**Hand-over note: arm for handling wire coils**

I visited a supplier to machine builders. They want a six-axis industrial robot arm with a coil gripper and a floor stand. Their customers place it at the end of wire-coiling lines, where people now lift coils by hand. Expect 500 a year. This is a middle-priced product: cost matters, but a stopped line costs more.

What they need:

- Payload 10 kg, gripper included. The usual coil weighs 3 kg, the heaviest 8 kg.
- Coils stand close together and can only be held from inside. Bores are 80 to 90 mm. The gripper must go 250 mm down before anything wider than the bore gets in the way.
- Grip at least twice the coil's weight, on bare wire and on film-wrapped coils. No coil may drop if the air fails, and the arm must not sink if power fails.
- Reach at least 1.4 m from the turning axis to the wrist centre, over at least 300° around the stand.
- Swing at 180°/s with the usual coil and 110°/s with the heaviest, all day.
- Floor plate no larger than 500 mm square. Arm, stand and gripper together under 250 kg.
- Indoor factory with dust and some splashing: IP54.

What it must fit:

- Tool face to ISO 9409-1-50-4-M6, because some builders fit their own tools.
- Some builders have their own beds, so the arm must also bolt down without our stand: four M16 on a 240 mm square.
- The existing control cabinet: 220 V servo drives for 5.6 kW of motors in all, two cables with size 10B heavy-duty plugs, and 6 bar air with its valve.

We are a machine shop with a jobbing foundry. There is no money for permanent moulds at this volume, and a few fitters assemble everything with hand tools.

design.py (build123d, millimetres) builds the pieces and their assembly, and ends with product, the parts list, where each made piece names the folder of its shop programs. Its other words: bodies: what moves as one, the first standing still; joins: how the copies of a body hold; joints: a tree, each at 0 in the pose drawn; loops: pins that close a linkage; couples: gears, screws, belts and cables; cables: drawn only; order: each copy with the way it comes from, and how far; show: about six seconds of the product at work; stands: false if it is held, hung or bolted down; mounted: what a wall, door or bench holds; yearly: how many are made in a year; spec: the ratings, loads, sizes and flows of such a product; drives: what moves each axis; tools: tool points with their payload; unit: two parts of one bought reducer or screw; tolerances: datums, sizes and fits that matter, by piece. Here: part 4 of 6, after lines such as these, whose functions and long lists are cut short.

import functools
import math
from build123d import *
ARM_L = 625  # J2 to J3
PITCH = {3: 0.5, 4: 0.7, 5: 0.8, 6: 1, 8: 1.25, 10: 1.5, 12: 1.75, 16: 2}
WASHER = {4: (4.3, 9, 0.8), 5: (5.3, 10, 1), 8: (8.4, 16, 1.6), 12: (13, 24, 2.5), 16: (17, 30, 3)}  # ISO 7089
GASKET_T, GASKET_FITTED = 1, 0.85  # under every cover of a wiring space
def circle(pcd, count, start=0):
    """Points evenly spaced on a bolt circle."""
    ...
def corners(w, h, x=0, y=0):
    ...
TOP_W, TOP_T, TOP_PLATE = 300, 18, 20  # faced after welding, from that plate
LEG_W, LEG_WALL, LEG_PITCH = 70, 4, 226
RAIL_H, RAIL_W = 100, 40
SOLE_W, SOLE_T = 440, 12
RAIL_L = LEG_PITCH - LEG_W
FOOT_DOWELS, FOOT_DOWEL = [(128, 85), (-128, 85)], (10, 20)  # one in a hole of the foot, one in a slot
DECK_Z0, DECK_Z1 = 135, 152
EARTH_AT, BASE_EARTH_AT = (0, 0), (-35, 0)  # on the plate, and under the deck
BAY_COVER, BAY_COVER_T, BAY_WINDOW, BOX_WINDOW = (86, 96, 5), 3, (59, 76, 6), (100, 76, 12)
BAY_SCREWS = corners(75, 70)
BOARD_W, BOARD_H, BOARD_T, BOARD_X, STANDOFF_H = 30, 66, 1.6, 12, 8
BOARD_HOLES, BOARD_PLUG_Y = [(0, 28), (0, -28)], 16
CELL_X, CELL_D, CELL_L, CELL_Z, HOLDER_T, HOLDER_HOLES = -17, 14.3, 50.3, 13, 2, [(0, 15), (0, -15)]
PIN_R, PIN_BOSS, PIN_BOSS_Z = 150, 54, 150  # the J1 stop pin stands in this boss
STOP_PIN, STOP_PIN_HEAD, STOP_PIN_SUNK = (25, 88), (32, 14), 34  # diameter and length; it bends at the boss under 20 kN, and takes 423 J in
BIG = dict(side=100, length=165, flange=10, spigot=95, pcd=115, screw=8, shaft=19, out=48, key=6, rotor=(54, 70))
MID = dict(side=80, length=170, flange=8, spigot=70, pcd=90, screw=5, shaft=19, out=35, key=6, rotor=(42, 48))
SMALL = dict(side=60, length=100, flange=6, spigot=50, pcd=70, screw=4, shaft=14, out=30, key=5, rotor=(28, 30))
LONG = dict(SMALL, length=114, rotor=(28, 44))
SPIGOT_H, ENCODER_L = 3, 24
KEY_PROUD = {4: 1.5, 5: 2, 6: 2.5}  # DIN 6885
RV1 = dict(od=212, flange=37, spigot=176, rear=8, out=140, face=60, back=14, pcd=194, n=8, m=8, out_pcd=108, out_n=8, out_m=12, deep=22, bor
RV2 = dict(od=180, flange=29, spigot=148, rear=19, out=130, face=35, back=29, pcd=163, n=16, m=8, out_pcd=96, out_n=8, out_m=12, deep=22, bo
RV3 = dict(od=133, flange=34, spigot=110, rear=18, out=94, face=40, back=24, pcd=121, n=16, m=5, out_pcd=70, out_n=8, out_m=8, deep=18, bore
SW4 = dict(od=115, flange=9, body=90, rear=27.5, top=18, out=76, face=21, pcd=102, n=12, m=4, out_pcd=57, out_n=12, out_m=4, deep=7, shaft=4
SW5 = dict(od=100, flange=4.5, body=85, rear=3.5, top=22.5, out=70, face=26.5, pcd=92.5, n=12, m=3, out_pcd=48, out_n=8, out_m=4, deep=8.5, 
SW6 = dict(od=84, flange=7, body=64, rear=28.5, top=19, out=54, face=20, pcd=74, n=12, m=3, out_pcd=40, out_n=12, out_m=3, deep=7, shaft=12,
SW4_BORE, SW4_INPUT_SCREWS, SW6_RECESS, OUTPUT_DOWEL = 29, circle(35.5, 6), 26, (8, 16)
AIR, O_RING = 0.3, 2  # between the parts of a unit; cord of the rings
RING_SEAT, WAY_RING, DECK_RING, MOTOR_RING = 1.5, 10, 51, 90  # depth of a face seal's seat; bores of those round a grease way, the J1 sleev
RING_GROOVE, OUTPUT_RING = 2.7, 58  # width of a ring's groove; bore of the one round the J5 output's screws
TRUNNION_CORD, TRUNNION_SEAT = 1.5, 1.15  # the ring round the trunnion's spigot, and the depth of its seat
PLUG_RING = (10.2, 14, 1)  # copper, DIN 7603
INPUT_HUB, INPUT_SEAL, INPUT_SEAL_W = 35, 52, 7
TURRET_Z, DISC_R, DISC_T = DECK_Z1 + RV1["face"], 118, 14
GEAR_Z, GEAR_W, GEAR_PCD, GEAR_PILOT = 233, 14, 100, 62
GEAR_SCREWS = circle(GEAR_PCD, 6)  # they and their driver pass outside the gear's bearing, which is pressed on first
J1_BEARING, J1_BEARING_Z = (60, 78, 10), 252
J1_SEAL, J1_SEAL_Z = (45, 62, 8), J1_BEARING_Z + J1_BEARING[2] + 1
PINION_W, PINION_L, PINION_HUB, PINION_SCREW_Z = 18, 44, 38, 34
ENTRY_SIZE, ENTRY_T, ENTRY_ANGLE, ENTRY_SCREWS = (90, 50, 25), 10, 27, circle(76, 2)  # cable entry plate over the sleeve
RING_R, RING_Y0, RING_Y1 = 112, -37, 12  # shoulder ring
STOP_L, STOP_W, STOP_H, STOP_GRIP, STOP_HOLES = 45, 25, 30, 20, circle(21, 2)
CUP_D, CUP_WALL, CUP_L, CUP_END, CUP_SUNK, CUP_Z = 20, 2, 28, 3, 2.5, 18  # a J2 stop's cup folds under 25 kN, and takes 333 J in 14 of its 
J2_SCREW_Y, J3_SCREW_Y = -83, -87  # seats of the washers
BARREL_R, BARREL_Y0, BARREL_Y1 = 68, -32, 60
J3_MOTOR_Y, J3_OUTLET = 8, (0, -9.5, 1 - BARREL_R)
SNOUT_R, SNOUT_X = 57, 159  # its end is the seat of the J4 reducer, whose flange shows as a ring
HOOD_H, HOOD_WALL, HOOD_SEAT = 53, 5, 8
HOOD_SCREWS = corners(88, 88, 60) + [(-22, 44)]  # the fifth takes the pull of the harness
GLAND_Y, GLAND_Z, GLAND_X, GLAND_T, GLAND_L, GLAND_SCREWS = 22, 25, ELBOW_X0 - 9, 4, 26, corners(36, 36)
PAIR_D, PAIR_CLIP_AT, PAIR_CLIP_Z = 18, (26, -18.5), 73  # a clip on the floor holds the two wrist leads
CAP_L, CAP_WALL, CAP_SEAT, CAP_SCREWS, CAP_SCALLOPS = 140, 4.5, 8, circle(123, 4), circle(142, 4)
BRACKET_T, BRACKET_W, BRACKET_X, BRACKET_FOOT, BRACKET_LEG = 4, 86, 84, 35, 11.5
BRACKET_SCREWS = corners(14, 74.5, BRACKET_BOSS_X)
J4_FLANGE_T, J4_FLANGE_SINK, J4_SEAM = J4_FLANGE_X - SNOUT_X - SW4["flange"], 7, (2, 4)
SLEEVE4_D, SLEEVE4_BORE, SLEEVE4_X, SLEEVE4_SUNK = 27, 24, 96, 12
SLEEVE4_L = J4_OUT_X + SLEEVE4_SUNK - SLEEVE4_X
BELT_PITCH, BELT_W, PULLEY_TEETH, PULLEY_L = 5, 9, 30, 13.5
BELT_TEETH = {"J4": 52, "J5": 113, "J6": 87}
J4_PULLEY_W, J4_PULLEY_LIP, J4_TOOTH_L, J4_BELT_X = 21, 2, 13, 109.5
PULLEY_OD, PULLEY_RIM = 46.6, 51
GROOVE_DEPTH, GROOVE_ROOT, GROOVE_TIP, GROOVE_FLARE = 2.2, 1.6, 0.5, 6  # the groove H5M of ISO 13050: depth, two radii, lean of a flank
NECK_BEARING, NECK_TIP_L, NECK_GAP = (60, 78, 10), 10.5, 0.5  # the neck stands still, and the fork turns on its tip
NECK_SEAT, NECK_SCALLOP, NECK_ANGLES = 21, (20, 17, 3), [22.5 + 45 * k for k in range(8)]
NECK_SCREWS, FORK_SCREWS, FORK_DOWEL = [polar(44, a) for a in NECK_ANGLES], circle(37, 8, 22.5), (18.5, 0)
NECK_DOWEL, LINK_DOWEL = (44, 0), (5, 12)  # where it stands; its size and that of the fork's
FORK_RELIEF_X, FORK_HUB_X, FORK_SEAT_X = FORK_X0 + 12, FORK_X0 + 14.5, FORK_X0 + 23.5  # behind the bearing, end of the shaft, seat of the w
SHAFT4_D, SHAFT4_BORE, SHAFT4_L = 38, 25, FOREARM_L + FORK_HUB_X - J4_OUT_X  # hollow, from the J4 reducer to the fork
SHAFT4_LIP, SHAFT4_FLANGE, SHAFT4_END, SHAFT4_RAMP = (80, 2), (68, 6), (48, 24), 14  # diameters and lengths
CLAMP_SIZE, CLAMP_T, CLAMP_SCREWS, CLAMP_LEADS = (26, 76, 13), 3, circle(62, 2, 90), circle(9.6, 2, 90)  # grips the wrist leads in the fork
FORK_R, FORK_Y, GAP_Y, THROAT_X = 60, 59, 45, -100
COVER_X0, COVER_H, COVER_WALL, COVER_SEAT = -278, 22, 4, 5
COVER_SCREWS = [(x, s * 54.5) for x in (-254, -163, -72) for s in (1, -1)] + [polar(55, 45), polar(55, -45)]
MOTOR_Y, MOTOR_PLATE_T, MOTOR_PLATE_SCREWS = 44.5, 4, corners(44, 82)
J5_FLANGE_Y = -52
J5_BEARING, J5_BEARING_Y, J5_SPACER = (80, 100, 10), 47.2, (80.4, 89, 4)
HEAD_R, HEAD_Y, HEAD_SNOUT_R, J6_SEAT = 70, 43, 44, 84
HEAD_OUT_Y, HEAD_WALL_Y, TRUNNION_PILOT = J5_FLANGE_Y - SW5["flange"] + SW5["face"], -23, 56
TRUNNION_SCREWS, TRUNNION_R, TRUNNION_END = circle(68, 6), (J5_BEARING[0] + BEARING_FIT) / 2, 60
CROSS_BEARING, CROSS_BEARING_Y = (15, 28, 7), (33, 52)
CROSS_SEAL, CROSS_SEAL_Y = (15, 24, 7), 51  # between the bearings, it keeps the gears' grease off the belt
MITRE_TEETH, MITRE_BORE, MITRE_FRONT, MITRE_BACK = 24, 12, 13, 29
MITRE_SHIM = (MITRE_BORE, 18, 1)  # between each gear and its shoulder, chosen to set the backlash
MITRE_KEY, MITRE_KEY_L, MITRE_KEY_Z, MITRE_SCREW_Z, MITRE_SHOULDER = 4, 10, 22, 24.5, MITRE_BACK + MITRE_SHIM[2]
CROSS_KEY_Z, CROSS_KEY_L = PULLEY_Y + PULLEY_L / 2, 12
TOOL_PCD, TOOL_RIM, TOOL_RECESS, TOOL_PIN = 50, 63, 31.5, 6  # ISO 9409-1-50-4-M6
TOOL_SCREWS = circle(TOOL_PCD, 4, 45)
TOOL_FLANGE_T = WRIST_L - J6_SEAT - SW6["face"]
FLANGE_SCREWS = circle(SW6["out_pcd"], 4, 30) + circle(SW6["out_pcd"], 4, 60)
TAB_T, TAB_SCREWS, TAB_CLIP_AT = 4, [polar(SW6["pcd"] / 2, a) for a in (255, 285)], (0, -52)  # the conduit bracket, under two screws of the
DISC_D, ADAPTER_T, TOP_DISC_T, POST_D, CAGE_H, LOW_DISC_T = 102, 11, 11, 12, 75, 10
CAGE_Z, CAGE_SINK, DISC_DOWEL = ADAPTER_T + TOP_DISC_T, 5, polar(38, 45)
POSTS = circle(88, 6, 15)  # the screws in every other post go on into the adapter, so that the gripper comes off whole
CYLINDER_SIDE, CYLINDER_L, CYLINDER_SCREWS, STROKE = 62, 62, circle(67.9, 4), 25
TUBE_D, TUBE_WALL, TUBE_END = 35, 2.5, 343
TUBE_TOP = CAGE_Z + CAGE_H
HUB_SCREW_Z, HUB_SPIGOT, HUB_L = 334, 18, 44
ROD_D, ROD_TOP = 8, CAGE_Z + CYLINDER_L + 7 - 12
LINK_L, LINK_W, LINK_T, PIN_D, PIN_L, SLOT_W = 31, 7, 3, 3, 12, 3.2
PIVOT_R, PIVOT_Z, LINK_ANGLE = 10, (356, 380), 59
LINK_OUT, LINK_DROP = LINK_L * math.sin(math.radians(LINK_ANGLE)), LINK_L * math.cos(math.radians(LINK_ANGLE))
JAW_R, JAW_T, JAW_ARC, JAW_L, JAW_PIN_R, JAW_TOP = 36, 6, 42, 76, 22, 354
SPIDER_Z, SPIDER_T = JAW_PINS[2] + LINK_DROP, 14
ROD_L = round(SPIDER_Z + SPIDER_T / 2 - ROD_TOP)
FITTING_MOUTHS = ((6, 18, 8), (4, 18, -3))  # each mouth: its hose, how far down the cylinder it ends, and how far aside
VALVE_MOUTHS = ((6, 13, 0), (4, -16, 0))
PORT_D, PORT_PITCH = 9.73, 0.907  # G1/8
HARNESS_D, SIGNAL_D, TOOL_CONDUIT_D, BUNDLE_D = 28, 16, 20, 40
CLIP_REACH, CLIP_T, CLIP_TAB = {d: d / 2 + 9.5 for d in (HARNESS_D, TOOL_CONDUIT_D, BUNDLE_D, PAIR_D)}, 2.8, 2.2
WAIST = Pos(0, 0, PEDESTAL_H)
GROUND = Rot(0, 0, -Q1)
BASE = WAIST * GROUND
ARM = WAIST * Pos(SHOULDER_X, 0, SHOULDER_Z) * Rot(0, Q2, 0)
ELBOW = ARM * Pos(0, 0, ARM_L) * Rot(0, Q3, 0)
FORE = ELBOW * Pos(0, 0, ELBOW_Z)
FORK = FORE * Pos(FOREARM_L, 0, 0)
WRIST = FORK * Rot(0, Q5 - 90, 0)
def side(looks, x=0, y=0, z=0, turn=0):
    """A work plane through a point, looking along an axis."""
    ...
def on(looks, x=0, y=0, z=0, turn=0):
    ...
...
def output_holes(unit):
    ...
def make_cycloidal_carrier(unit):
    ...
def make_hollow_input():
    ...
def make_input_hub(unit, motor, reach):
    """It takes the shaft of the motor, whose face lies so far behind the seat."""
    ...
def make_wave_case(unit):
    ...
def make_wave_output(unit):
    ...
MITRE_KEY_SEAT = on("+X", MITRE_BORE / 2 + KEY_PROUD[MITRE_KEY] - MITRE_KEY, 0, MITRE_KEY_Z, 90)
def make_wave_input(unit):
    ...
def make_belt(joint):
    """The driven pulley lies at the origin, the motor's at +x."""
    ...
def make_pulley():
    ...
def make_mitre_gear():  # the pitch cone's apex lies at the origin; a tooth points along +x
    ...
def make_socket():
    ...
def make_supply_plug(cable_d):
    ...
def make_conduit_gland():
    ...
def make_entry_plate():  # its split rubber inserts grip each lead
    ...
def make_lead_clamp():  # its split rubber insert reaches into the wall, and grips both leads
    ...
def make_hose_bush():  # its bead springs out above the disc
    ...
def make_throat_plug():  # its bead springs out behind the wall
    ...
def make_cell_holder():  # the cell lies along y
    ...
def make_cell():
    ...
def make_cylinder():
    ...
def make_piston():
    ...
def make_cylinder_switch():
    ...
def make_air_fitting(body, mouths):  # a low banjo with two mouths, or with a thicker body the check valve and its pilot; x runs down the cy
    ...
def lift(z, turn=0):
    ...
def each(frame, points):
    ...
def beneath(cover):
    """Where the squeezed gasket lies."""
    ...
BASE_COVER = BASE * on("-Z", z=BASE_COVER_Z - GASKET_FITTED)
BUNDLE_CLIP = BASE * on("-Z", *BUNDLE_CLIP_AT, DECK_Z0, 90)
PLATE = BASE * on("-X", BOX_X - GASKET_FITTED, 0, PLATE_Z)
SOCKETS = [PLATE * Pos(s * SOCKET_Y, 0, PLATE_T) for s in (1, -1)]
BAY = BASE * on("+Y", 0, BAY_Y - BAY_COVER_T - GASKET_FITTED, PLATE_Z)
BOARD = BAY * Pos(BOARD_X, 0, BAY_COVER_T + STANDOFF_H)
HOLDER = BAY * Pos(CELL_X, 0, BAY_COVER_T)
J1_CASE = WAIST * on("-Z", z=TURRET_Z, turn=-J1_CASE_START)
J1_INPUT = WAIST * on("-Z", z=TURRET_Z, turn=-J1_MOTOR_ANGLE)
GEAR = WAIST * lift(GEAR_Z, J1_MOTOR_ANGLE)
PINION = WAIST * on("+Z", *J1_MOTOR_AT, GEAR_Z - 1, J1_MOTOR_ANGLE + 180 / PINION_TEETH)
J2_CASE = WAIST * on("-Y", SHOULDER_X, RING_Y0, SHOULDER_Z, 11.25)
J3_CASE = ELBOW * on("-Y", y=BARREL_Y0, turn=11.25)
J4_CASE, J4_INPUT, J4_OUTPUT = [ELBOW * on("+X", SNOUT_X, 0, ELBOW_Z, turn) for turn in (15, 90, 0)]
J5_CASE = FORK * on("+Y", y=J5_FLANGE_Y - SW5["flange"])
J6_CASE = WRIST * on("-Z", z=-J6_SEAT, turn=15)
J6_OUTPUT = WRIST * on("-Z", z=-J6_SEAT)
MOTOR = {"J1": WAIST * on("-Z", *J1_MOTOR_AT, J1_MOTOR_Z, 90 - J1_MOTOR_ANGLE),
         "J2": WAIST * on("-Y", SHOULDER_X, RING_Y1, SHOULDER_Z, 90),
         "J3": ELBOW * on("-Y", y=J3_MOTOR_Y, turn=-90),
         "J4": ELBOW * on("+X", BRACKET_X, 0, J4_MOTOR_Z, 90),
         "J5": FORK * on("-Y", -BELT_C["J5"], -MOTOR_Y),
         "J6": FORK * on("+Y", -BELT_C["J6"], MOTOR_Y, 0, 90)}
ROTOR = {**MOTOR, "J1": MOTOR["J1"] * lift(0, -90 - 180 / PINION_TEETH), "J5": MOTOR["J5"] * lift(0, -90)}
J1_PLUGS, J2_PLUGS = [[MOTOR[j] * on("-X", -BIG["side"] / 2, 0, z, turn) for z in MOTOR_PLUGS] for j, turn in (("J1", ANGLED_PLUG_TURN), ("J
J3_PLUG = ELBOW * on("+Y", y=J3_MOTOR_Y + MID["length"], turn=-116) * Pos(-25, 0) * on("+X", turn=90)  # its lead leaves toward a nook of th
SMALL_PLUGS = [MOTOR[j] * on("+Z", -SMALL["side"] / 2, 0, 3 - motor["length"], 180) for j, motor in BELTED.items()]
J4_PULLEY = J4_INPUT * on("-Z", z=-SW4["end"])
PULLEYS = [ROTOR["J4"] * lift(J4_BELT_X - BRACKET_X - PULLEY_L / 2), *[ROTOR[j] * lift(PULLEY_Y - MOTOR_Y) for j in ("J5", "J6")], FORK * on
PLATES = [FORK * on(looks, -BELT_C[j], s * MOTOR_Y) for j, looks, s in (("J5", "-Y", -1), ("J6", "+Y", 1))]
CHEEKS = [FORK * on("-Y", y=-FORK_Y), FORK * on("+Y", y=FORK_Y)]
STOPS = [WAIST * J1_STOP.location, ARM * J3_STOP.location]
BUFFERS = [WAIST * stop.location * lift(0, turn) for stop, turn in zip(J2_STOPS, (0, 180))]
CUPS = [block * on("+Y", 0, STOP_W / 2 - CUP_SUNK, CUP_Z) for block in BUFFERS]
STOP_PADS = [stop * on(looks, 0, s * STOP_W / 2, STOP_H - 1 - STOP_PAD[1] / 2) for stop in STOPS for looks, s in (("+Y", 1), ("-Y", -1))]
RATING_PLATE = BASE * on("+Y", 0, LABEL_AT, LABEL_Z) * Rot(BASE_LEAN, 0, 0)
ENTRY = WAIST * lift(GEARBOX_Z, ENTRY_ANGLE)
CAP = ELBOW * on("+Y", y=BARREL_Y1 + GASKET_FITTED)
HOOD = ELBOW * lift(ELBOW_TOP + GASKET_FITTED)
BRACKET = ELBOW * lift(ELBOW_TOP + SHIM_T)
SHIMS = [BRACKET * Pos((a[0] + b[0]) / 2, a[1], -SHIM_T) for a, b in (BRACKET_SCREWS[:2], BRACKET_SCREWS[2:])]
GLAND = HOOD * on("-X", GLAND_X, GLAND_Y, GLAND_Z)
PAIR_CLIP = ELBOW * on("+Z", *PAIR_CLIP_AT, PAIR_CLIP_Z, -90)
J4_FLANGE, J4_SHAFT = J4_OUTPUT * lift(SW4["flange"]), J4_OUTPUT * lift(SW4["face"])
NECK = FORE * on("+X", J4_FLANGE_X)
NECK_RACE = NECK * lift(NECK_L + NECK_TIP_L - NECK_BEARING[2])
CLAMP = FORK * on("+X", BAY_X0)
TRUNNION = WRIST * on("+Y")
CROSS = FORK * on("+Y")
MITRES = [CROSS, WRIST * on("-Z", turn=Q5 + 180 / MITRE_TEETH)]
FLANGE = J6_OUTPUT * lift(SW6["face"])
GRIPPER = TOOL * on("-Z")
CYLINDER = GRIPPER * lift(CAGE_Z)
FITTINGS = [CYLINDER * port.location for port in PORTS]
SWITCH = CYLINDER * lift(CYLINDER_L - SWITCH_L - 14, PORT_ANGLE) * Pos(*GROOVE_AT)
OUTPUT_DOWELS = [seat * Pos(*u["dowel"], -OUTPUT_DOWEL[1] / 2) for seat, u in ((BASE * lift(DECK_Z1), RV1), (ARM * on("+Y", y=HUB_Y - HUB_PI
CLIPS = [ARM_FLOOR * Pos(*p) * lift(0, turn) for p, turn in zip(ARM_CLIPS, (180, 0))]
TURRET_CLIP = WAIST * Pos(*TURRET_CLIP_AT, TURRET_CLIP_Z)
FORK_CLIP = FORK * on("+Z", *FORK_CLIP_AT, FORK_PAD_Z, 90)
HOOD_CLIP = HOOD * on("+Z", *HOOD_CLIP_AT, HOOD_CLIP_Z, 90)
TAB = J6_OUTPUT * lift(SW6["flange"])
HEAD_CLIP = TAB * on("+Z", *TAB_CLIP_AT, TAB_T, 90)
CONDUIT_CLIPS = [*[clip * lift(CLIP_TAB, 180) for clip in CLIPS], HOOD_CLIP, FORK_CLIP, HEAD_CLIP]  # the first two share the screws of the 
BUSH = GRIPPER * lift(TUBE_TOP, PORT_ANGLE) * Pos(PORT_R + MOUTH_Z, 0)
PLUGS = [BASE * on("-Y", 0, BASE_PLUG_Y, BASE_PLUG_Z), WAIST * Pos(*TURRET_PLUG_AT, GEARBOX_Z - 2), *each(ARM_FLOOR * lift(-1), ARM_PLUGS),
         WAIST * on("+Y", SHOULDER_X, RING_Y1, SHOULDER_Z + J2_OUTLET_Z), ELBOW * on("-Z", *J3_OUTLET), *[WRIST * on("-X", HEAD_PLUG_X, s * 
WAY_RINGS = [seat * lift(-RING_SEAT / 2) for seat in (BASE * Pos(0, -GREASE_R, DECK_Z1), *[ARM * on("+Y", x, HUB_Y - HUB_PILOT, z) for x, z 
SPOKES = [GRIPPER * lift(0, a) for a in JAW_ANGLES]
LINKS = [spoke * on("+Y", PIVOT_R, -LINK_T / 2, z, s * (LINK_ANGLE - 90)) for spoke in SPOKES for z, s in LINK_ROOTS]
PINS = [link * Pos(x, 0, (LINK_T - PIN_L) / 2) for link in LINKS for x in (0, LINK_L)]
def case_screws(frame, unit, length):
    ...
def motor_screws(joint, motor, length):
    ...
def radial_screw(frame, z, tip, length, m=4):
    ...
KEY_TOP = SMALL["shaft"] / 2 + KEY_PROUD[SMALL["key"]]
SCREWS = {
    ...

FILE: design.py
    "Earth screw": ("base", 4, 5, [PLATE * on("-Z", *EARTH_AT, -WASHER[4][2])]),
    "Base earth screw": ("base", 5, 8, [BASE * on("-Z", *BASE_EARTH_AT, DECK_Z0 - WASHER[5][2])]),
    "Battery cover screw": ("base", 4, 10, each(BAY * on("-Z"), BAY_SCREWS)),
    "Standoff screw": ("base", 3, 6, each(BAY * on("-Z", BOARD_X), BOARD_HOLES)),
    "Board screw": ("base", 3, 6, each(BOARD * lift(BOARD_T), BOARD_HOLES)),
    "Cell holder screw": ("base", 3, 5, each(HOLDER * lift(HOLDER_T), HOLDER_HOLES)),
    "J1 case screw": ("turret", *case_screws(J1_CASE, RV1, 40)),
    "Centre gear screw": ("J1 gear", 5, 14, each(GEAR * lift(GEAR_W - 6), GEAR_SCREWS)),
    "Pinion set screw": ("J1 rotor", *radial_screw(PINION, PINION_SCREW_Z, BIG["shaft"] / 2 + KEY_PROUD[BIG["key"]], 6, 6)),
    "J1 motor screw": ("turret", *motor_screws("J1", BIG, 25)),
    "Entry plate screw": ("turret", 4, 16, each(ENTRY * lift(ENTRY_T), ENTRY_SCREWS)),
    "Turret clip screw": ("turret", 6, 12, [TURRET_CLIP * lift(CLIP_TAB)]),
    "J1 stop screw": ("turret", 10, 35, each(STOPS[0] * lift(STOP_GRIP), STOP_HOLES)),
    "J2 case screw": ("turret", *case_screws(J2_CASE, RV2, 35)),
    "J2 motor screw": ("turret", *motor_screws("J2", BIG, 20)),
    "J2 stop screw": ("turret", 10, 35, [seat for stop in BUFFERS for seat in each(stop * lift(STOP_GRIP), STOP_HOLES)]),
    "J2 output screw": ("upper arm", 12, 30, each(ARM * on("-Y", y=J2_SCREW_Y - WASHER[12][2]), output_holes(RV2))),
    "J3 output screw": ("upper arm", 8, 30, each(ARM * on("-Y", 0, J3_SCREW_Y - WASHER[8][2], ARM_L), output_holes(RV3))),
    "J3 stop screw": ("upper arm", 10, 35, each(STOPS[1] * lift(STOP_GRIP), STOP_HOLES)),
    "Harness clip screw": ("upper arm", 6, 16, [clip * lift(2 * CLIP_TAB) for clip in CLIPS]),
    "J3 case screw": ("elbow", *case_screws(J3_CASE, RV3, 40)),
    "J3 motor screw": ("elbow", *motor_screws("J3", MID, 16)),
    "Cap screw": ("elbow", 4, 16, each(CAP * lift(CAP_SEAT), CAP_SCREWS)),
    "J4 case screw": ("elbow", 4, 40, each(J4_FLANGE * lift(J4_FLANGE_T - J4_FLANGE_SINK, 15), circle(SW4["pcd"], SW4["n"]))),
    "Lead clip screw": ("elbow", 5, 10, [PAIR_CLIP * lift(CLIP_TAB)]),
    "Bracket screw, thread lock": ("elbow", 4, 12, each(BRACKET * lift(BRACKET_T), BRACKET_SCREWS)),
    "J4 motor screw": ("elbow", *motor_screws("J4", SMALL, 10)),
    "Hood screw": ("elbow", 4, 16, each(HOOD * lift(HOOD_SEAT), HOOD_SCREWS)),
    "Gland screw": ("elbow", 4, 10, each(GLAND * lift(GLAND_T), GLAND_SCREWS)),
    "Hood clip screw": ("elbow", 6, 10, [HOOD_CLIP * lift(CLIP_TAB)]),
    "J4 pulley screw": ("J4 input", 3, 25, each(J4_PULLEY * lift(J4_PULLEY_W), SW4_INPUT_SCREWS)),
    "J4 output screw": ("forearm", 4, 12, each(J4_SHAFT * lift(SHAFT4_FLANGE[1]), output_holes(SW4))),
    "Neck screw": ("elbow", 6, 30, each(NECK * lift(NECK_SEAT), NECK_SCREWS)),
    "Fork screw": ("forearm", 5, 20, each(FORK * on("+X", FORK_SEAT_X + WASHER[5][2]), FORK_SCREWS)),
    "Lead clamp screw": ("forearm", 5, 14, each(CLAMP * lift(CLAMP_T), CLAMP_SCREWS)),
    "J5 case screw": ("forearm", 3, 10, each(J5_CASE * on("-Z"), circle(SW5["pcd"], SW5["n"]))),
    "J5 motor screw": ("forearm", *motor_screws("J5", SMALL, 10)),
    "J6 motor screw": ("forearm", *motor_screws("J6", SMALL, 10)),
    "J5 plate screw": ("forearm", 4, 12, each(PLATES[0] * lift(MOTOR_PLATE_T + WASHER[4][2]), MOTOR_PLATE_SCREWS)),
    "J6 plate screw": ("forearm", 4, 12, each(PLATES[1] * lift(MOTOR_PLATE_T + WASHER[4][2]), MOTOR_PLATE_SCREWS)),
    "Right cover screw": ("forearm", 4, 14, each(CHEEKS[0] * lift(GASKET_FITTED + COVER_SEAT), COVER_SCREWS)),
    "Left cover screw": ("forearm", 4, 14, each(CHEEKS[1] * lift(GASKET_FITTED + COVER_SEAT), COVER_SCREWS)),
    "Conduit clip screw": ("forearm", 6, 12, [FORK_CLIP * lift(CLIP_TAB)]),
    **{name + " set screw": (body, *radial_screw(pulley, PULLEY_L / 2, KEY_TOP, 8)) for pulley, (name, body) in
       zip(PULLEYS, (("J4 motor pulley", "J4 rotor"), ("J5 motor pulley", "J5 rotor"), ("J6 motor pulley", "J6 rotor"), ("J5 pulley", "J5 input"), ("J6 pulley", "cross shaft")))},
    "Cross gear set screw": ("cross shaft", *radial_screw(MITRES[0], MITRE_SCREW_Z, MITRE_BORE / 2 + KEY_PROUD[MITRE_KEY], 4)),
    "J6 gear set screw": ("J6 input", *radial_screw(MITRES[1], MITRE_SCREW_Z, MITRE_BORE / 2 + KEY_PROUD[MITRE_KEY], 4)),
    "J5 output screw": ("head", 4, 14, each(TRUNNION * lift(HEAD_WALL_Y), output_holes(SW5))),
    "Trunnion screw": ("head", 4, 20, each(TRUNNION * lift(TRUNNION_END - 6), TRUNNION_SCREWS)),
    "J6 case screw": ("head", 3, 14, each(TAB, circle(SW6["pcd"], SW6["n"], 315)[:-len(TAB_SCREWS)])),
    "Conduit bracket screw": ("head", 3, 18, each(TAB * lift(TAB_T), TAB_SCREWS)),
    "Head clip screw": ("head", 6, 8, [HEAD_CLIP * lift(CLIP_TAB)]),
    "J6 output screw": ("tool", 3, 12, each(FLANGE * lift(TOOL_FLANGE_T - 7), FLANGE_SCREWS)),
    "Tool screw": ("tool", 6, 16, each(GRIPPER * lift(ADAPTER_T - 6.5), TOOL_SCREWS)),
    "Cylinder screw": ("tool", 5, 70, each(CYLINDER * lift(CYLINDER_L), CYLINDER_SCREWS)),
    "Cage screw": ("tool", 6, 90, each(GRIPPER * lift(TUBE_TOP + LOW_DISC_T - CAGE_SINK), POSTS[1::2])),
    "Gripper screw": ("tool", 6, 100, each(GRIPPER * lift(TUBE_TOP + LOW_DISC_T - CAGE_SINK), POSTS[::2])),
    "Hub screw, thread lock": ("tool", 4, 8, [spoke * on("+X", TUBE_D / 2, 0, HUB_SCREW_Z) for spoke in SPOKES]),
}


def standard(name):
    return "ISO4026" if "set screw" in name else "ISO7380" if name.startswith(("Hub screw", "Base cover screw")) else "ISO4762"


def screws(name):
    body, m, length, seats = SCREWS[name]
    return [seat * make_screw(standard(name), m, length) for seat in seats]


def washer_seats(*names):
    return [seat * lift(-WASHER[SCREWS[name][1]][2]) for name in names for seat in SCREWS[name][3]]


def washers(name):
    return [seat * make_ring(*WASHER[SCREWS[name][1]]) for seat in washer_seats(name)]


SMALL_WASHERS = washer_seats("J5 plate screw", "J6 plate screw", "Earth screw")

if __name__ == "__main__":
    leg, rail, post, link, jaw = make_pedestal_leg(), make_pedestal_rail(), make_cage_post(), make_link(), make_jaw()
    cover, cover_gasket, motor_plate, motor_plug = make_fork_cover(), make_cover_gasket(), make_motor_plate(), make_motor_plug()
    big_motor, big_rotor, wrist_motor, wrist_rotor = make_motor(BIG), make_rotor(BIG), make_motor(LONG), make_rotor(LONG)
    buffer_block, cup, cup_pad = make_buffer_block(), make_crush_cup(), make_cup_pad()
    input_seal, stop_block, stop_pad, shim = make_shaft_seal(INPUT_HUB, INPUT_SEAL, INPUT_SEAL_W), make_stop_block(), make_stop_pad(), make_bracket_shim()
    assembly = Compound(children=[
        GROUND * make_pedestal_sole(),  # Pedestal sole-1
        *[at * leg for at in each(GROUND * lift(SOLE_T), corners(LEG_PITCH, LEG_PITCH))],  # Pedestal leg
        *[BASE * lift(-TOP_T - RAIL_H / 2, 90 * k) * Pos((LEG_PITCH + LEG_W - RAIL_W) / 2 - 6, -RAIL_L / 2) * Rot(-90, 0, 0) * rail for k in range(4)],  # Pedestal rail
        BASE * lift(-TOP_T) * make_pedestal_top(),  # Pedestal top-1
        BASE * make_base(),  # Base-1
        BASE * Pos(-PIN_R, 0, PIN_BOSS_Z - STOP_PIN_SUNK) * make_stop_pin(),  # Stop pin-1
        RATING_PLATE * make_rating_plate(),  # Rating plate-1
        *[at * make_dowel(*FOOT_DOWEL) for at in each(BASE * lift(-FOOT_DOWEL[1] / 2), FOOT_DOWELS)],  # Foot dowel
        *[at * make_dowel(*OUTPUT_DOWEL) for at in OUTPUT_DOWELS],  # Output dowel
        BUNDLE_CLIP * make_conduit_clamp(BUNDLE_D),  # Bundle clip-1
        beneath(BASE_COVER) * make_base_gasket(),  # Base gasket-1
        BASE_COVER * make_base_cover(),  # Base cover-1
        *washers("Foot bolt"),  # Foot washer
        *washers("Base earth screw"),  # Earth washer
        BASE * lift(DECK_Z1 - RING_SEAT / 2) * make_o_ring(DECK_RING),  # Deck O-ring-1
        *[at * make_o_ring(WAY_RING) for at in WAY_RINGS],  # Grease way O-ring
        PLATE * make_connector_plate(),  # Connector plate-1
        beneath(PLATE) * make_connector_gasket(),  # Connector gasket-1
        SOCKETS[0] * make_socket(),  # Supply socket-1
        SOCKETS[0] * make_supply_plug(HARNESS_D),  # Supply plug-1
        SOCKETS[1] * make_socket(),  # Signal socket-1
        SOCKETS[1] * make_supply_plug(SIGNAL_D),  # Signal plug-1
        beneath(BAY * on("-Z", z=BAY_COVER_T)) * make_battery_gasket(),  # Battery gasket-1
        BAY * make_battery_cover(),  # Battery cover-1
        *[at * make_ring(3, 4.2, STANDOFF_H) for at in each(BOARD * lift(-STANDOFF_H), BOARD_HOLES)],  # Standoff
        BOARD * make_battery_board(),  # Battery board-1
        HOLDER * make_cell_holder(),  # Cell holder-1
        HOLDER * on("+Y", 0, -CELL_L / 2, CELL_Z) * make_cell(),  # Encoder cell-1
        BASE * lift(DECK_Z0) * make_j1_sleeve(),  # J1 cable sleeve-1
        BASE * on("-Z", z=TURRET_Z) * make_cycloidal_carrier(RV1),  # J1 reducer carrier-1
        J1_CASE * make_cycloidal_case(RV1),  # J1 reducer case-1
        J1_INPUT * make_hollow_input(),  # J1 reducer input-1
        J1_CASE * lift(-4) * make_o_ring(RV1["spigot"] - 3),  # J1 O-ring-1
        GEAR * make_centre_gear(),  # Centre gear-1
        WAIST * lift(J1_BEARING_Z) * make_bearing_ring(*J1_BEARING, False),  # Gear bearing inner ring-1
        WAIST * lift(J1_BEARING_Z) * make_bearing_balls(*J1_BEARING),  # Gear bearing balls-1
        WAIST * lift(J1_BEARING_Z) * make_bearing_ring(*J1_BEARING, True),  # Gear bearing outer ring-1
        WAIST * on("-Z", z=J1_SEAL_Z + J1_SEAL[2]) * make_shaft_seal(*J1_SEAL),  # Sleeve seal-1
        WAIST * make_turret(),  # Turret-1
        ENTRY * make_entry_plate(),  # Cable entry plate-1
        MOTOR["J1"] * lift(SPIGOT_H + RING_SEAT / 2) * make_o_ring(MOTOR_RING),  # J1 motor O-ring-1
        PINION * make_j1_pinion(),  # J1 pinion-1
        *[MOTOR[j] * big_motor for j in ("J1", "J2")],  # Large servo motor
        *[ROTOR[j] * big_rotor for j in ("J1", "J2")],  # Large rotor
        *[at * make_angled_plug() for at in J1_PLUGS],  # Angled motor plug
        *[at * motor_plug for at in J2_PLUGS],  # Motor plug
        *[at * stop_block for at in STOPS],  # Stop block
        *[at * stop_pad for at in STOP_PADS],  # Stop pad
        *[at * buffer_block for at in BUFFERS],  # Buffer block
        *[at * cup for at in CUPS],  # Crush cup
        *[at * lift(CUP_L) * cup_pad for at in CUPS],  # Cup pad
        *[at * make_ring(*PLUG_RING) for at in PLUGS],  # Plug ring
        *[at * lift(PLUG_RING[2]) * make_grease_plug() for at in PLUGS],  # Grease plug
        J2_CASE * make_cycloidal_case(RV2),  # J2 reducer case-1
        ARM * on("-Y", y=RING_Y0) * make_cycloidal_carrier(RV2),  # J2 reducer carrier-1
        MOTOR["J2"] * lift(RING_Y1 - RING_Y0) * make_input_hub(RV2, BIG, RING_Y1 - RING_Y0),  # J2 reducer input-1
        J2_CASE * lift(-4) * make_o_ring(RV2["spigot"] - 3),  # J2 O-ring-1
        *[MOTOR[j] * lift(z) * input_seal for j, z in (("J2", SPIGOT_H + 2), ("J3", SPIGOT_H + 1))],  # Input seal
        ARM * make_upper_arm(),  # Upper arm-1
        *washers("J2 output screw"),  # J2 washer
        *washers("J3 output screw"),  # J3 washer
        *[at * make_conduit_clamp(HARNESS_D) for at in CLIPS + [TURRET_CLIP]],  # Harness clip
        ARM * on("-Y", 0, BARREL_Y0, ARM_L) * make_cycloidal_carrier(RV3),  # J3 reducer carrier-1
        J3_CASE * make_cycloidal_case(RV3),  # J3 reducer case-1
        MOTOR["J3"] * lift(J3_MOTOR_Y - BARREL_Y0) * make_input_hub(RV3, MID, J3_MOTOR_Y - BARREL_Y0),  # J3 reducer input-1
        J3_CASE * lift(-4) * make_o_ring(RV3["spigot"] - 3),  # J3 O-ring-1
        ELBOW * make_elbow_housing(),  # Elbow housing-1
        MOTOR["J3"] * make_motor(MID),  # Medium servo motor-1
        ROTOR["J3"] * make_rotor(MID),  # Medium rotor-1
        J3_PLUG * make_flat_plug(),  # Medium motor plug-1
        beneath(CAP) * make_cap_gasket(),  # Cap gasket-1
        CAP * make_elbow_cap(),  # Elbow cap-1
        *[at * shim for at in SHIMS],  # Bracket shim
        BRACKET * Pos(BRACKET_X, 0) * make_j4_motor_bracket(),  # J4 motor bracket-1
        *[MOTOR[j] * wrist_motor for j in ("J4", "J5")],  # Wrist servo motor
        *[ROTOR[j] * wrist_rotor for j in ("J4", "J5")],  # Wrist rotor
        *[at * make_flat_plug() for at in SMALL_PLUGS[:2]],  # Wrist motor plug
        MOTOR["J6"] * make_motor(SMALL),  # Small servo motor-1
        ROTOR["J6"] * make_rotor(SMALL),  # Small rotor-1
        SMALL_PLUGS[2] * make_flat_plug(),  # Small motor plug-1
        PAIR_CLIP * make_conduit_clamp(PAIR_D, 12, 5),  # Lead clip-1
        *[at * make_pulley() for at in PULLEYS],  # Pulley
        *[at * make_ring(*WASHER[4]) for at in SMALL_WASHERS],  # Washer
        J4_INPUT * lift(J4_BELT_X - SNOUT_X) * make_belt("J4"),  # J4 belt-1
        J4_PULLEY * make_j4_pulley(),  # J4 pulley-1
        J4_CASE * make_wave_case(SW4),  # J4 reducer case-1
        J4_INPUT * make_wave_input(SW4),  # J4 wave generator-1
        J4_OUTPUT * make_wave_output(SW4),  # J4 reducer output-1
        beneath(HOOD) * make_hood_gasket(),  # Hood gasket-1
        HOOD * make_elbow_hood(),  # Elbow hood-1
        GLAND * make_conduit_gland(),  # Conduit gland-1
        J4_FLANGE * make_j4_flange(),  # J4 flange-1
        J4_SHAFT * make_j4_shaft(),  # J4 shaft-1
        FORE * on("-X", SLEEVE4_X + SLEEVE4_L) * make_j4_sleeve(),  # J4 cable sleeve-1
        NECK * make_forearm_neck(),  # Forearm neck-1
        NECK * Pos(*NECK_DOWEL, -LINK_DOWEL[1] / 2) * make_dowel(*LINK_DOWEL),  # Neck dowel-1
        NECK_RACE * make_bearing_ring(*NECK_BEARING, False),  # Neck bearing inner ring-1
        NECK_RACE * make_bearing_balls(*NECK_BEARING),  # Neck bearing balls-1
        NECK_RACE * make_bearing_ring(*NECK_BEARING, True),  # Neck bearing outer ring-1
        J4_SHAFT * Pos(*FORK_DOWEL, SHAFT4_L - LINK_DOWEL[1] / 2) * make_dowel(*LINK_DOWEL),  # Fork dowel-1
        FORK * make_wrist_fork(),  # Wrist fork-1
        *washers("Fork screw"),  # Fork washer
        CLAMP * make_lead_clamp(),  # Lead clamp-1
        FORK * on("+X", THROAT_X) * make_throat_plug(),  # Throat plug-1
        *[at * make_conduit_clamp(TOOL_CONDUIT_D) for at in CONDUIT_CLIPS],  # Conduit clip
        *[at * motor_plate for at in PLATES],  # Motor plate
        PULLEYS[3] * lift(PULLEY_L / 2, 180) * make_belt("J5"),  # J5 belt-1
        PULLEYS[4] * lift(PULLEY_L / 2, 180) * make_belt("J6"),  # J6 belt-1
        *[at * lift((GASKET_FITTED - GASKET_T) / 2) * cover_gasket for at in CHEEKS],  # Cover gasket
        *[at * lift(GASKET_FITTED) * cover for at in CHEEKS],  # Fork cover
        J5_CASE * make_wave_case(SW5),  # J5 reducer case-1
        J5_CASE * make_wave_input(SW5),  # J5 wave generator-1
        TRUNNION * lift(J5_FLANGE_Y - SW5["flange"]) * make_wave_output(SW5),  # J5 reducer output-1

        WRIST * make_wrist_head(),  # Wrist head-1
        TRUNNION * lift(HEAD_OUT_Y + RING_SEAT / 2) * make_o_ring(OUTPUT_RING),  # J5 O-ring-1
        TRUNNION * lift(HEAD_Y - TRUNNION_SEAT / 2) * make_o_ring(TRUNNION_PILOT, TRUNNION_CORD),  # Trunnion O-ring-1
        J6_CASE * lift(-4) * make_o_ring(SW6["body"] - 3),  # J6 O-ring-1
        TRUNNION * on("-Z", z=CROSS_SEAL_Y) * make_shaft_seal(*CROSS_SEAL),  # Cross seal-1
        TRUNNION * make_trunnion(),  # Trunnion-1
        TRUNNION * lift(HEAD_Y) * make_trunnion_spacer(),  # Trunnion spacer-1
        CROSS * lift(J5_BEARING_Y) * make_bearing_ring(*J5_BEARING, False),  # Trunnion bearing inner ring-1
        CROSS * lift(J5_BEARING_Y) * make_bearing_balls(*J5_BEARING),  # Trunnion bearing balls-1
        CROSS * lift(J5_BEARING_Y) * make_bearing_ring(*J5_BEARING, True),  # Trunnion bearing outer ring-1
        CROSS * make_cross_shaft(),  # Cross shaft-1
        *[CROSS * lift(y) * make_ring(CROSS_BEARING[0], 19.2, CROSS_BEARING[2]) for y in CROSS_BEARING_Y],  # Cross bearing inner ring
        *[CROSS * lift(y) * make_ring(19.5, *CROSS_BEARING[1:]) for y in CROSS_BEARING_Y],  # Cross bearing outer ring
        CROSS * lift(CROSS_BEARING_Y[1] + CROSS_BEARING[2]) * make_bearing_spacer(),  # Bearing spacer-1
        CROSS * on("+X", KEY_TOP - 5, 0, CROSS_KEY_Z, 90) * make_key(5, CROSS_KEY_L),  # Pulley key-1
        *[at * make_mitre_gear() for at in MITRES],  # Mitre gear
        *[at * MITRE_KEY_SEAT * make_key(MITRE_KEY, MITRE_KEY_L) for at in MITRES],  # Gear key
        *[at * lift(MITRE_BACK) * make_ring(*MITRE_SHIM) for at in MITRES],  # Gear shim
        J6_CASE * make_wave_case(SW6),  # J6 reducer case-1
        MITRES[1] * lift(J6_SEAT) * make_wave_input(SW6),  # J6 wave generator-1
        J6_OUTPUT * make_wave_output(SW6),  # J6 reducer output-1
        TAB * make_conduit_bracket(),  # Conduit bracket-1
        FLANGE * make_tool_flange(),  # Tool flange-1
        *[at * make_dowel(TOOL_PIN, 14) for at in each(GRIPPER * lift(-7), [(TOOL_PCD / 2, 0), (*DISC_DOWEL, ADAPTER_T)])],  # Tool dowel
        GRIPPER * make_tool_adapter(),  # Tool adapter-1
        GRIPPER * lift(ADAPTER_T) * make_top_disc(),  # Top disc-1
        *[at * post for at in each(CYLINDER, POSTS)],  # Cage post
        CYLINDER * make_cylinder(),  # Gripper cylinder-1
        CYLINDER * make_piston(),  # Piston-1
        FITTINGS[0] * make_air_fitting(12, FITTING_MOUTHS),  # Air fitting-1
        FITTINGS[1] * make_air_fitting(14, VALVE_MOUTHS),  # Check valve-1
        SWITCH * make_cylinder_switch(),  # Cylinder switch-1
        BUSH * make_hose_bush(),  # Hose bush-1
        GRIPPER * lift(TUBE_TOP) * make_lower_disc(),  # Lower disc-1
        GRIPPER * lift(TUBE_TOP) * make_perforated_tube(),  # Perforated tube-1
        GRIPPER * lift(TUBE_END) * make_jaw_hub(),  # Link hub-1
        GRIPPER * lift(ROD_TOP) * make_pull_rod(),  # Pull rod-1
        *[GRIPPER * lift(z) * make_nut(ROD_D, 13, 4) for z in (ROD_TOP + 12, SPIDER_Z - SPIDER_T / 2 - 4)],  # Rod nut
        GRIPPER * lift(SPIDER_Z) * make_spider(),  # Spider-1
        *[at * link for at in LINKS],  # Link
        *[at * make_dowel(PIN_D, PIN_L) for at in PINS],  # Link pin
        *[spoke * Pos(PIVOT_R + LINK_OUT - JAW_PIN_R, 0, JAW_TOP) * jaw for spoke in SPOKES],  # Jaw
        *screws("Foot bolt"),  # Foot bolt
        *screws("J1 carrier screw"),  # J1 carrier screw
        *screws("Bundle clip screw"),  # Bundle clip screw
        *screws("Base cover screw"),  # Base cover screw
        *screws("Connector plate screw"),  # Connector plate screw
        *screws("Socket screw"),  # Socket screw
        *screws("Earth screw"),  # Earth screw
        *screws("Base earth screw"),  # Base earth screw
        *screws("Battery cover screw"),  # Battery cover screw
        *screws("Standoff screw"),  # Standoff screw
        *screws("Board screw"),  # Board screw
        *screws("Cell holder screw"),  # Cell holder screw
        *screws("J1 case screw"),  # J1 case screw
        *screws("Centre gear screw"),  # Centre gear screw
        *screws("Pinion set screw"),  # Pinion set screw
        *screws("J1 motor screw"),  # J1 motor screw
        *screws("Entry plate screw"),  # Entry plate screw
        *screws("Turret clip screw"),  # Turret clip screw
        *screws("J1 stop screw"),  # J1 stop screw
        *screws("J2 case screw"),  # J2 case screw
        *screws("J2 motor screw"),  # J2 motor screw
        *screws("J2 stop screw"),  # J2 stop screw
        *screws("J2 output screw"),  # J2 output screw
        *screws("J3 output screw"),  # J3 output screw
        *screws("J3 stop screw"),  # J3 stop screw
        *screws("Harness clip screw"),  # Harness clip screw
        *screws("J3 case screw"),  # J3 case screw
        *screws("J3 motor screw"),  # J3 motor screw
        *screws("Cap screw"),  # Cap screw
        *screws("J4 case screw"),  # J4 case screw
        *screws("Lead clip screw"),  # Lead clip screw
        *screws("Bracket screw, thread lock"),  # Bracket screw, thread lock
        *screws("J4 motor screw"),  # J4 motor screw
        *screws("Hood screw"),  # Hood screw
        *screws("Gland screw"),  # Gland screw
        *screws("Hood clip screw"),  # Hood clip screw
        *screws("J4 pulley screw"),  # J4 pulley screw
        *screws("J4 output screw"),  # J4 output screw
        *screws("Neck screw"),  # Neck screw
        *screws("Fork screw"),  # Fork screw
        *screws("Lead clamp screw"),  # Lead clamp screw
        *screws("J5 case screw"),  # J5 case screw
        *screws("J5 motor screw"),  # J5 motor screw
        *screws("J6 motor screw"),  # J6 motor screw
        *screws("J5 plate screw"),  # J5 plate screw
        *screws("J6 plate screw"),  # J6 plate screw
        *screws("Right cover screw"),  # Right cover screw
        *screws("Left cover screw"),  # Left cover screw
        *screws("Conduit clip screw"),  # Conduit clip screw
        *screws("J4 motor pulley set screw"),  # J4 motor pulley set screw
        *screws("J5 motor pulley set screw"),  # J5 motor pulley set screw
        *screws("J6 motor pulley set screw"),  # J6 motor pulley set screw
        *screws("J5 pulley set screw"),  # J5 pulley set screw
        *screws("J6 pulley set screw"),  # J6 pulley set screw
        *screws("Cross gear set screw"),  # Cross gear set screw
        *screws("J6 gear set screw"),  # J6 gear set screw
        *screws("J5 output screw"),  # J5 output screw
        *screws("Trunnion screw"),  # Trunnion screw
        *screws("J6 case screw"),  # J6 case screw
        *screws("Conduit bracket screw"),  # Conduit bracket screw
        *screws("Head clip screw"),  # Head clip screw
        *screws("J6 output screw"),  # J6 output screw
        *screws("Tool screw"),  # Tool screw
        *screws("Cylinder screw"),  # Cylinder screw
        *screws("Cage screw"),  # Cage screw
        *screws("Gripper screw"),  # Gripper screw
        *screws("Hub screw, thread lock"),  # Hub screw, thread lock
    ])


# ======== The product
def at(frame, *point):
    return [round(v, 3) for v in (frame * Pos(*point or (0, 0, 0))).position]


def along(frame, *way):
    return [round(b - a, 5) for a, b in zip(frame.position, (frame * Pos(*way or (0, 0, 1))).position)]


def copies(name, *numbers):
    return [f"{name}-{n}" for n in numbers or range(1, len(SCREWS[name][3]) + 1)]


def one(*names):
    return [name + "-1" for name in names]


def plugs(*numbers):
    return copies("Plug ring", *numbers) + copies("Grease plug", *numbers)


def made(material, finish, **more):
    return dict(material=material, finish=finish, **more)


def unit(name, material, finish, grams, **more):
    return dict(bought=name, material=material, finish=finish, grams=grams, **more)


def threads(points, m, z0, z1, male=False, pitch=None):
    return [{"male": male, "d": m, "pitch": pitch or PITCH[m], "from": [*p, z0], "to": [*p, z1]} for p in points]


def output_threads(u):
    return threads(output_holes(u), u["out_m"], u["face"], u["face"] - u["deep"])


def side_thread(plane, m, depth, pitch=None):
    return [{"male": False, "d": m, "pitch": pitch or PITCH[m], "from": at(plane.location), "to": at(plane.location, 0, 0, -depth)}]


def hinge(name, carrier, body, frame, span=None, drawn=0):
    return dict(name=name, type="hinge", on=carrier, moves=body, at=at(frame), axis=along(frame), **({"range": [v - drawn for v in span]} if span else {}))


def fit(frame, travel, *names):
    """A step of assembly: these come along the frame's z, from the side that travel gives."""
    return {"put": [n for name in names for n in (name if isinstance(name, list) else [name])], "from": along(frame, 0, 0, math.copysign(1, travel)), "travel": abs(travel)}


def tighten(name, *numbers):
    body, m, length, seats = SCREWS[name]
    return fit(seats[numbers[0] - 1 if numbers else 0], length + 12, copies(name, *numbers))


def group(name, first, *steps):
    return {"group": name, "steps": [{"put": first}, *steps]}


def course(*runs):
    """The body, place and heading of each point in runs of (body, frame, point, ...); a point of six numbers has its own heading."""
    stops = [(body, frame, p) for body, frame, *points in runs for p in points]
    places = [Vector(at(frame, *p[:3])) for body, frame, p in stops]
    ways = [Vector(along(frame, *p[3:])) if p[3:] else (places[k + 1] - places[k]).normalized() + (places[k] - places[k - 1]).normalized() for k, (body, frame, p) in enumerate(stops)]
    return [(stop[0], place, way.normalized()) for stop, place, way in zip(stops, places, ways)]


def cable(d, finish, *runs):
    return {"d": d, "finish": finish, "through": [[body, [round(v, 1) for v in place], [round(v, 3) for v in way]] for body, place, way in course(*runs)]}


def in_bundle(runs, u_way, u, v, twist=0):
    """The runs of a lead that lies at (u, v) from the middle of a bundle; u_way is where u points at the far end, and it twists so far from point to point."""
    out, across_bundle = [], Vector(u_way)
    for body, place, way in course(*runs)[::-1]:
        across_bundle = (across_bundle - way * across_bundle.dot(way)).normalized()
        out.insert(0, (body, Pos(), (*(place + across_bundle * u + way.cross(across_bundle) * v), *way)))
        across_bundle = across_bundle.rotate(Axis((0, 0, 0), way), twist)
    return out


RED, BLUE, BLACK = "#c8202a paint", "#1458a0 paint", "#1c1c1e paint"
STEEL, IRON, A356, ALU = "mild steel S235", "ductile iron", "aluminium A356", "aluminium 6061-T6"
PAINTED_OVER = ("J1 case screw", "J2 case screw", "J3 case screw", "J4 case screw", "J6 case screw", "J2 output screw", "J3 output screw", "Neck screw", "Battery cover screw", "Standoff screw", "Right cover screw", "Left cover screw")
MADE = {
    "Pedestal sole": made(STEEL, BLUE), "Pedestal leg": made(STEEL, BLUE), "Pedestal rail": made(STEEL, BLUE), "Pedestal top": made(STEEL, BLUE),
    "Base": made(IRON, RED), "Connector plate": made(STEEL, RED), "Battery cover": made(STEEL, RED), "Battery board": made("FR4", "green plastic"),
    "J1 cable sleeve": made("steel C45", "blackened steel"), "Centre gear": made("alloy steel 42CrMo4", "steel"), "J1 pinion": made("alloy steel 42CrMo4", "steel"),
    "Turret": made(IRON, RED), "Upper arm": made(A356, RED), "Elbow housing": made(A356, RED), "Elbow cap": made(A356, RED), "Elbow hood": made(A356, RED),
    "J4 motor bracket": made(STEEL, "zinc steel"), "J4 pulley": made(ALU, "aluminium"), "J4 flange": made("steel C45", RED), "J4 cable sleeve": made(ALU, "aluminium"),
    "Forearm neck": made(A356, RED), "Wrist fork": made(A356, RED), "Fork cover": made(A356, RED), "Cover gasket": made("rubber NBR", "black rubber"),
    "Motor plate": made(STEEL, "zinc steel"), "Wrist head": made(A356, RED), "Trunnion": made("steel C45", "blackened steel"), "Cross shaft": made("steel C45", "blackened steel"),
    "Bearing spacer": made(STEEL, "zinc steel"), "Tool flange": made("steel C45", "blackened steel"),
    "Top disc": made(ALU, "aluminium"), "Cage post": made(ALU, "aluminium"), "Lower disc": made(ALU, "aluminium"), "Perforated tube": made(ALU, "aluminium"),
    "Link hub": made("aluminium 7075-T6", "aluminium"), "Link": made("stainless steel 304", "stainless steel"), "Jaw": made("aluminium 6063-T6", "aluminium"),
    "Spider": made("aluminium 7075-T6", "aluminium", threads=threads([(0, 0)], ROD_D, SPIDER_T / 2, -SPIDER_T / 2)),
    "Pull rod": made("aluminium 7075-T6", "aluminium", threads=threads([(0, 0)], ROD_D, 0, 22, True) + threads([(0, 0)], ROD_D, ROD_L, ROD_L - 22, True)),
    "Trunnion spacer": made(STEEL, "zinc steel"), "Stop block": made("steel C45", "blackened steel"), "Stop pad": made("rubber NBR", "black rubber"),
    "Base cover": made(STEEL, "zinc steel"), "Bracket shim": made("stainless steel 304", "stainless steel"), "Conduit bracket": made(STEEL, "zinc steel"), "Tool adapter": made(ALU, "aluminium"),
    **{name + " gasket": made("rubber NBR", "black rubber") for name in ("Base", "Connector", "Battery", "Cap", "Hood")},
    "J4 shaft": made("steel C45", "blackened steel"), "Stop pin": made(STEEL, "blackened steel"), "Buffer block": made("steel C45", "blackened steel"),
    "Crush cup": made("aluminium 6063-T6", BLACK), "Cup pad": made("rubber NBR", "black rubber"), "Rating plate": made("aluminium 5052-H32", "aluminium"),
}
SERVO = "AC servo motor 220 V {} W, {} N m rated, {} N m peak, 3000 rpm, 5000 rpm most, with 24 V brake {} N m, 17-bit absolute encoder and shaft seal"
LARGE_MOTOR, MEDIUM_MOTOR = SERVO.format(1800, 5.7, 17, 8), SERVO.format(1000, 3.18, 9.5, 3.2)
WRIST_MOTOR, SMALL_MOTOR = SERVO.format(400, 1.27, 3.8, 1.3), SERVO.format(200, 0.64, 1.9, 1.3)
REDUCER = {"J1": "hollow cycloidal reducer, ratio 32.54, 490 N m rated, 1225 N m peak, with main bearings and seal", "J2": "cycloidal reducer, ratio 121, 600 N m rated, 1500 N m peak, with main bearings and seal",
           "J3": "cycloidal reducer, ratio 107.66, 245 N m rated, 612 N m peak, with main bearings and seal",
           "J4": "sealed hollow strain wave reducer size 25, ratio 80, 63 N m rated, 137 N m peak, with input bearings and crossed roller bearing for 258 N m of tilt",
           "J5": "sealed flat strain wave reducer size 25, ratio 80, 43 N m rated, 60 N m largest average, 96 N m peak, with input shaft in two ball bearings and crossed roller bearing",
           "J6": "sealed strain wave reducer size 17, ratio 50, with input shaft, crossed roller bearing and O-ring groove"}
GEAR_BEARING, TRUNNION_BEARING = "thin section bearing 60 x 78 x 10, radial, 11.4 kN", "thin section bearing 80 x 100 x 10, radial, 15 kN, sealed both sides"
SMALL_BEARING = "deep groove ball bearing 6902-2RS, 15 x 28 x 7, clearance C3, 4.3 kN"
CONNECTOR, SIGNAL_CONNECTOR = "heavy-duty connector size 10B, 18 contacts 16 A 500 V and earth, IP65", "heavy-duty connector size 10B, 42 contacts 10 A 250 V and earth, IP65"
AIR_CYLINDER = "short-stroke air cylinder, bore 50, stroke 25, rod 20, 6 bar, magnetic piston, inside thread M8, ports G1/8"
FITTING_THREAD = threads([(0, 0)], PORT_D, 0, -6, True, PORT_PITCH)
BOUGHT = {
    "Large servo motor": unit(LARGE_MOTOR, "steel", BLACK, 5000), "Large rotor": unit(LARGE_MOTOR, "steel", "steel", 1450),
    "Motor plug": unit(LARGE_MOTOR, "aluminium", "aluminium", 40), "Angled motor plug": unit(LARGE_MOTOR, "aluminium", "aluminium", 45),  # sold with the motor
    "Medium servo motor": unit(MEDIUM_MOTOR, "steel", BLACK, 3000), "Medium rotor": unit(MEDIUM_MOTOR, "steel", "steel", 700),
    "Small servo motor": unit(SMALL_MOTOR, "steel", BLACK, 1170), "Small rotor": unit(SMALL_MOTOR, "steel", "steel", 230),
    "Medium motor plug": unit(MEDIUM_MOTOR, "PA6", "black plastic", 15), "Small motor plug": unit(SMALL_MOTOR, "PA6", "black plastic", 15),
    "Wrist servo motor": unit(WRIST_MOTOR, "steel", BLACK, 1450), "Wrist rotor": unit(WRIST_MOTOR, "steel", "steel", 300), "Wrist motor plug": unit(WRIST_MOTOR, "PA6", "black plastic", 15),
    **{f"{j} reducer case": unit(REDUCER[j], "steel", finish, grams) for j, finish, grams in (("J1", RED, 6200), ("J2", RED, 3600), ("J3", RED, 1900), ("J4", RED, 1430), ("J5", "steel", 860), ("J6", RED, 560))},
    **{f"{j} reducer carrier": unit(REDUCER[j], "steel", "steel", grams, threads=output_threads(u)) for j, u, grams in (("J1", RV1, 7400), ("J2", RV2, 5700), ("J3", RV3, 2800))},
    **{f"{j} reducer output": unit(REDUCER[j], "steel", "steel", grams, threads=output_threads(u)) for j, u, grams in (("J4", SW4, 420), ("J5", SW5, 370), ("J6", SW6, 150))},
    "J1 reducer input": unit(REDUCER["J1"], "steel", "steel", 1090, threads=threads(GEAR_SCREWS, 5, TURRET_Z - GEAR_Z, TURRET_Z - GEAR_Z + 6)),
    "J2 reducer input": unit(REDUCER["J2"], "steel", "steel", 320), "J3 reducer input": unit(REDUCER["J3"], "steel", "steel", 290),
    "J4 wave generator": unit(REDUCER["J4"], "steel", "steel", 200, threads=threads(SW4_INPUT_SCREWS, 3, -SW4["end"], 5 - SW4["end"])),
    "J5 wave generator": unit(REDUCER["J5"], "steel", "steel", 70), "J6 wave generator": unit(REDUCER["J6"], "steel", "steel", 95),
    **{f"{j} O-ring": dict(bought=f"ORING {u['spigot'] - 3}x{O_RING}", material="rubber NBR") for j, u in (("J1", RV1), ("J2", RV2), ("J3", RV3))},
    **{f"{name} O-ring": dict(bought=f"ORING {bore}x{O_RING}", material="rubber NBR") for name, bore in (("Deck", DECK_RING), ("Grease way", WAY_RING), ("J1 motor", MOTOR_RING), ("J5", OUTPUT_RING), ("J6", SW6["body"] - 3))},
    "Trunnion O-ring": dict(bought=f"ORING {TRUNNION_PILOT}x{TRUNNION_CORD}", material="rubber NBR"),
    "Cross seal": unit("rotary shaft seal {} x {} x {}, type A, fkm".format(*CROSS_SEAL), "rubber FKM", "black rubber", 4),
    "Plug ring": unit("flat sealing ring DIN 7603 10 x 14 x 1, copper, for M10", "copper", "copper", 0.64),
    **{name: unit("rotary shaft seal {} x {} x {}, type A, nbr".format(*size), "rubber", "black rubber", grams)
       for name, size, grams in (("Sleeve seal", J1_SEAL, 24), ("Input seal", (INPUT_HUB, INPUT_SEAL, INPUT_SEAL_W), 18))},
    **{f"{name} bearing {part}": unit(bearing, "bearing steel", "ground steel", g) for name, bearing, grams in (("Gear", GEAR_BEARING, (43, 12, 49)), ("Neck", GEAR_BEARING + ", sealed both sides", (43, 14, 49)), ("Trunnion", TRUNNION_BEARING, (62, 19, 70)))
       for part, g in zip(("inner ring", "balls", "outer ring"), grams)},
    "Cross bearing inner ring": unit(SMALL_BEARING, "bearing steel", "ground steel", 6), "Cross bearing outer ring": unit(SMALL_BEARING, "bearing steel", "ground steel", 10),
    **{f"{j} belt": unit(f"timing belt HTD 5M, 5 mm pitch, {BELT_W} wide, endless, {n * BELT_PITCH} long, {n} teeth", "rubber", "black rubber", round(n * 0.16), flexible=True) for j, n in BELT_TEETH.items()},
    "Pulley": unit("timing pulley HTD 5M, 30 teeth, 9 mm belt, bore 14, keyway", "aluminium", "aluminium", 52, threads=side_thread(side("+X", PULLEY_OD / 2 - GROOVE_DEPTH, 0, PULLEY_L / 2), 4, 10)),
    "Mitre gear": unit("mitre gear, module 1.5, 24 teeth, bore 12, keyway, hardened steel", "steel C45", "blackened steel", 54, threads=side_thread(side("+X", 12, 0, MITRE_SCREW_Z), 4, 4.5)),
    "Pulley key": unit("parallel key DIN6885 A 5 x 5 x 12, steel C45", "steel C45", "bright steel", 2),
    "Gear key": unit("parallel key DIN6885 A 4 x 4 x 10, steel C45", "steel C45", "bright steel", 1), "Gear shim": unit("shim ring 12 x 18 x 1, steel, DIN 988", "steel", "bright steel", 1),
    "Cable entry plate": unit("split cable entry plate 90 x 50 with rubber inserts and foot seal, eight leads of 7 to 10 mm, strain relief, IP54", "PA6", "black plastic", 42),
    "Grease plug": unit("screw plug DIN908 M10x1, steel, hexagon socket 5", STEEL, "zinc steel", 7, threads=threads([(0, 0)], 10, 0, -8, True, 1)),
    "Harness clip": unit("one-hole clamp for 28 mm corrugated conduit, M6", "zinc steel", "black rubber", 20),
    "Conduit clip": unit("one-hole clamp for 20 mm corrugated conduit, M6", "zinc steel", "zinc steel", 16),
    "Bundle clip": unit("one-hole cushioned clamp for a 40 mm cable bundle, M6", "zinc steel", "black rubber", 26),
    "Lead clip": unit("one-hole cushioned clamp for an 18 mm cable bundle, M5", "zinc steel", "black rubber", 9),
    "Lead clamp": unit("split flanged cable clamp with rubber insert, two leads of 9 mm, strain and twist relief", "PA6", "black plastic", 12),
    "Hose bush": unit("slit strain relief grommet for a slot 27 x 11, two hoses of 6 mm and a lead of 3 mm, nbr", "rubber", "black rubber", 3),
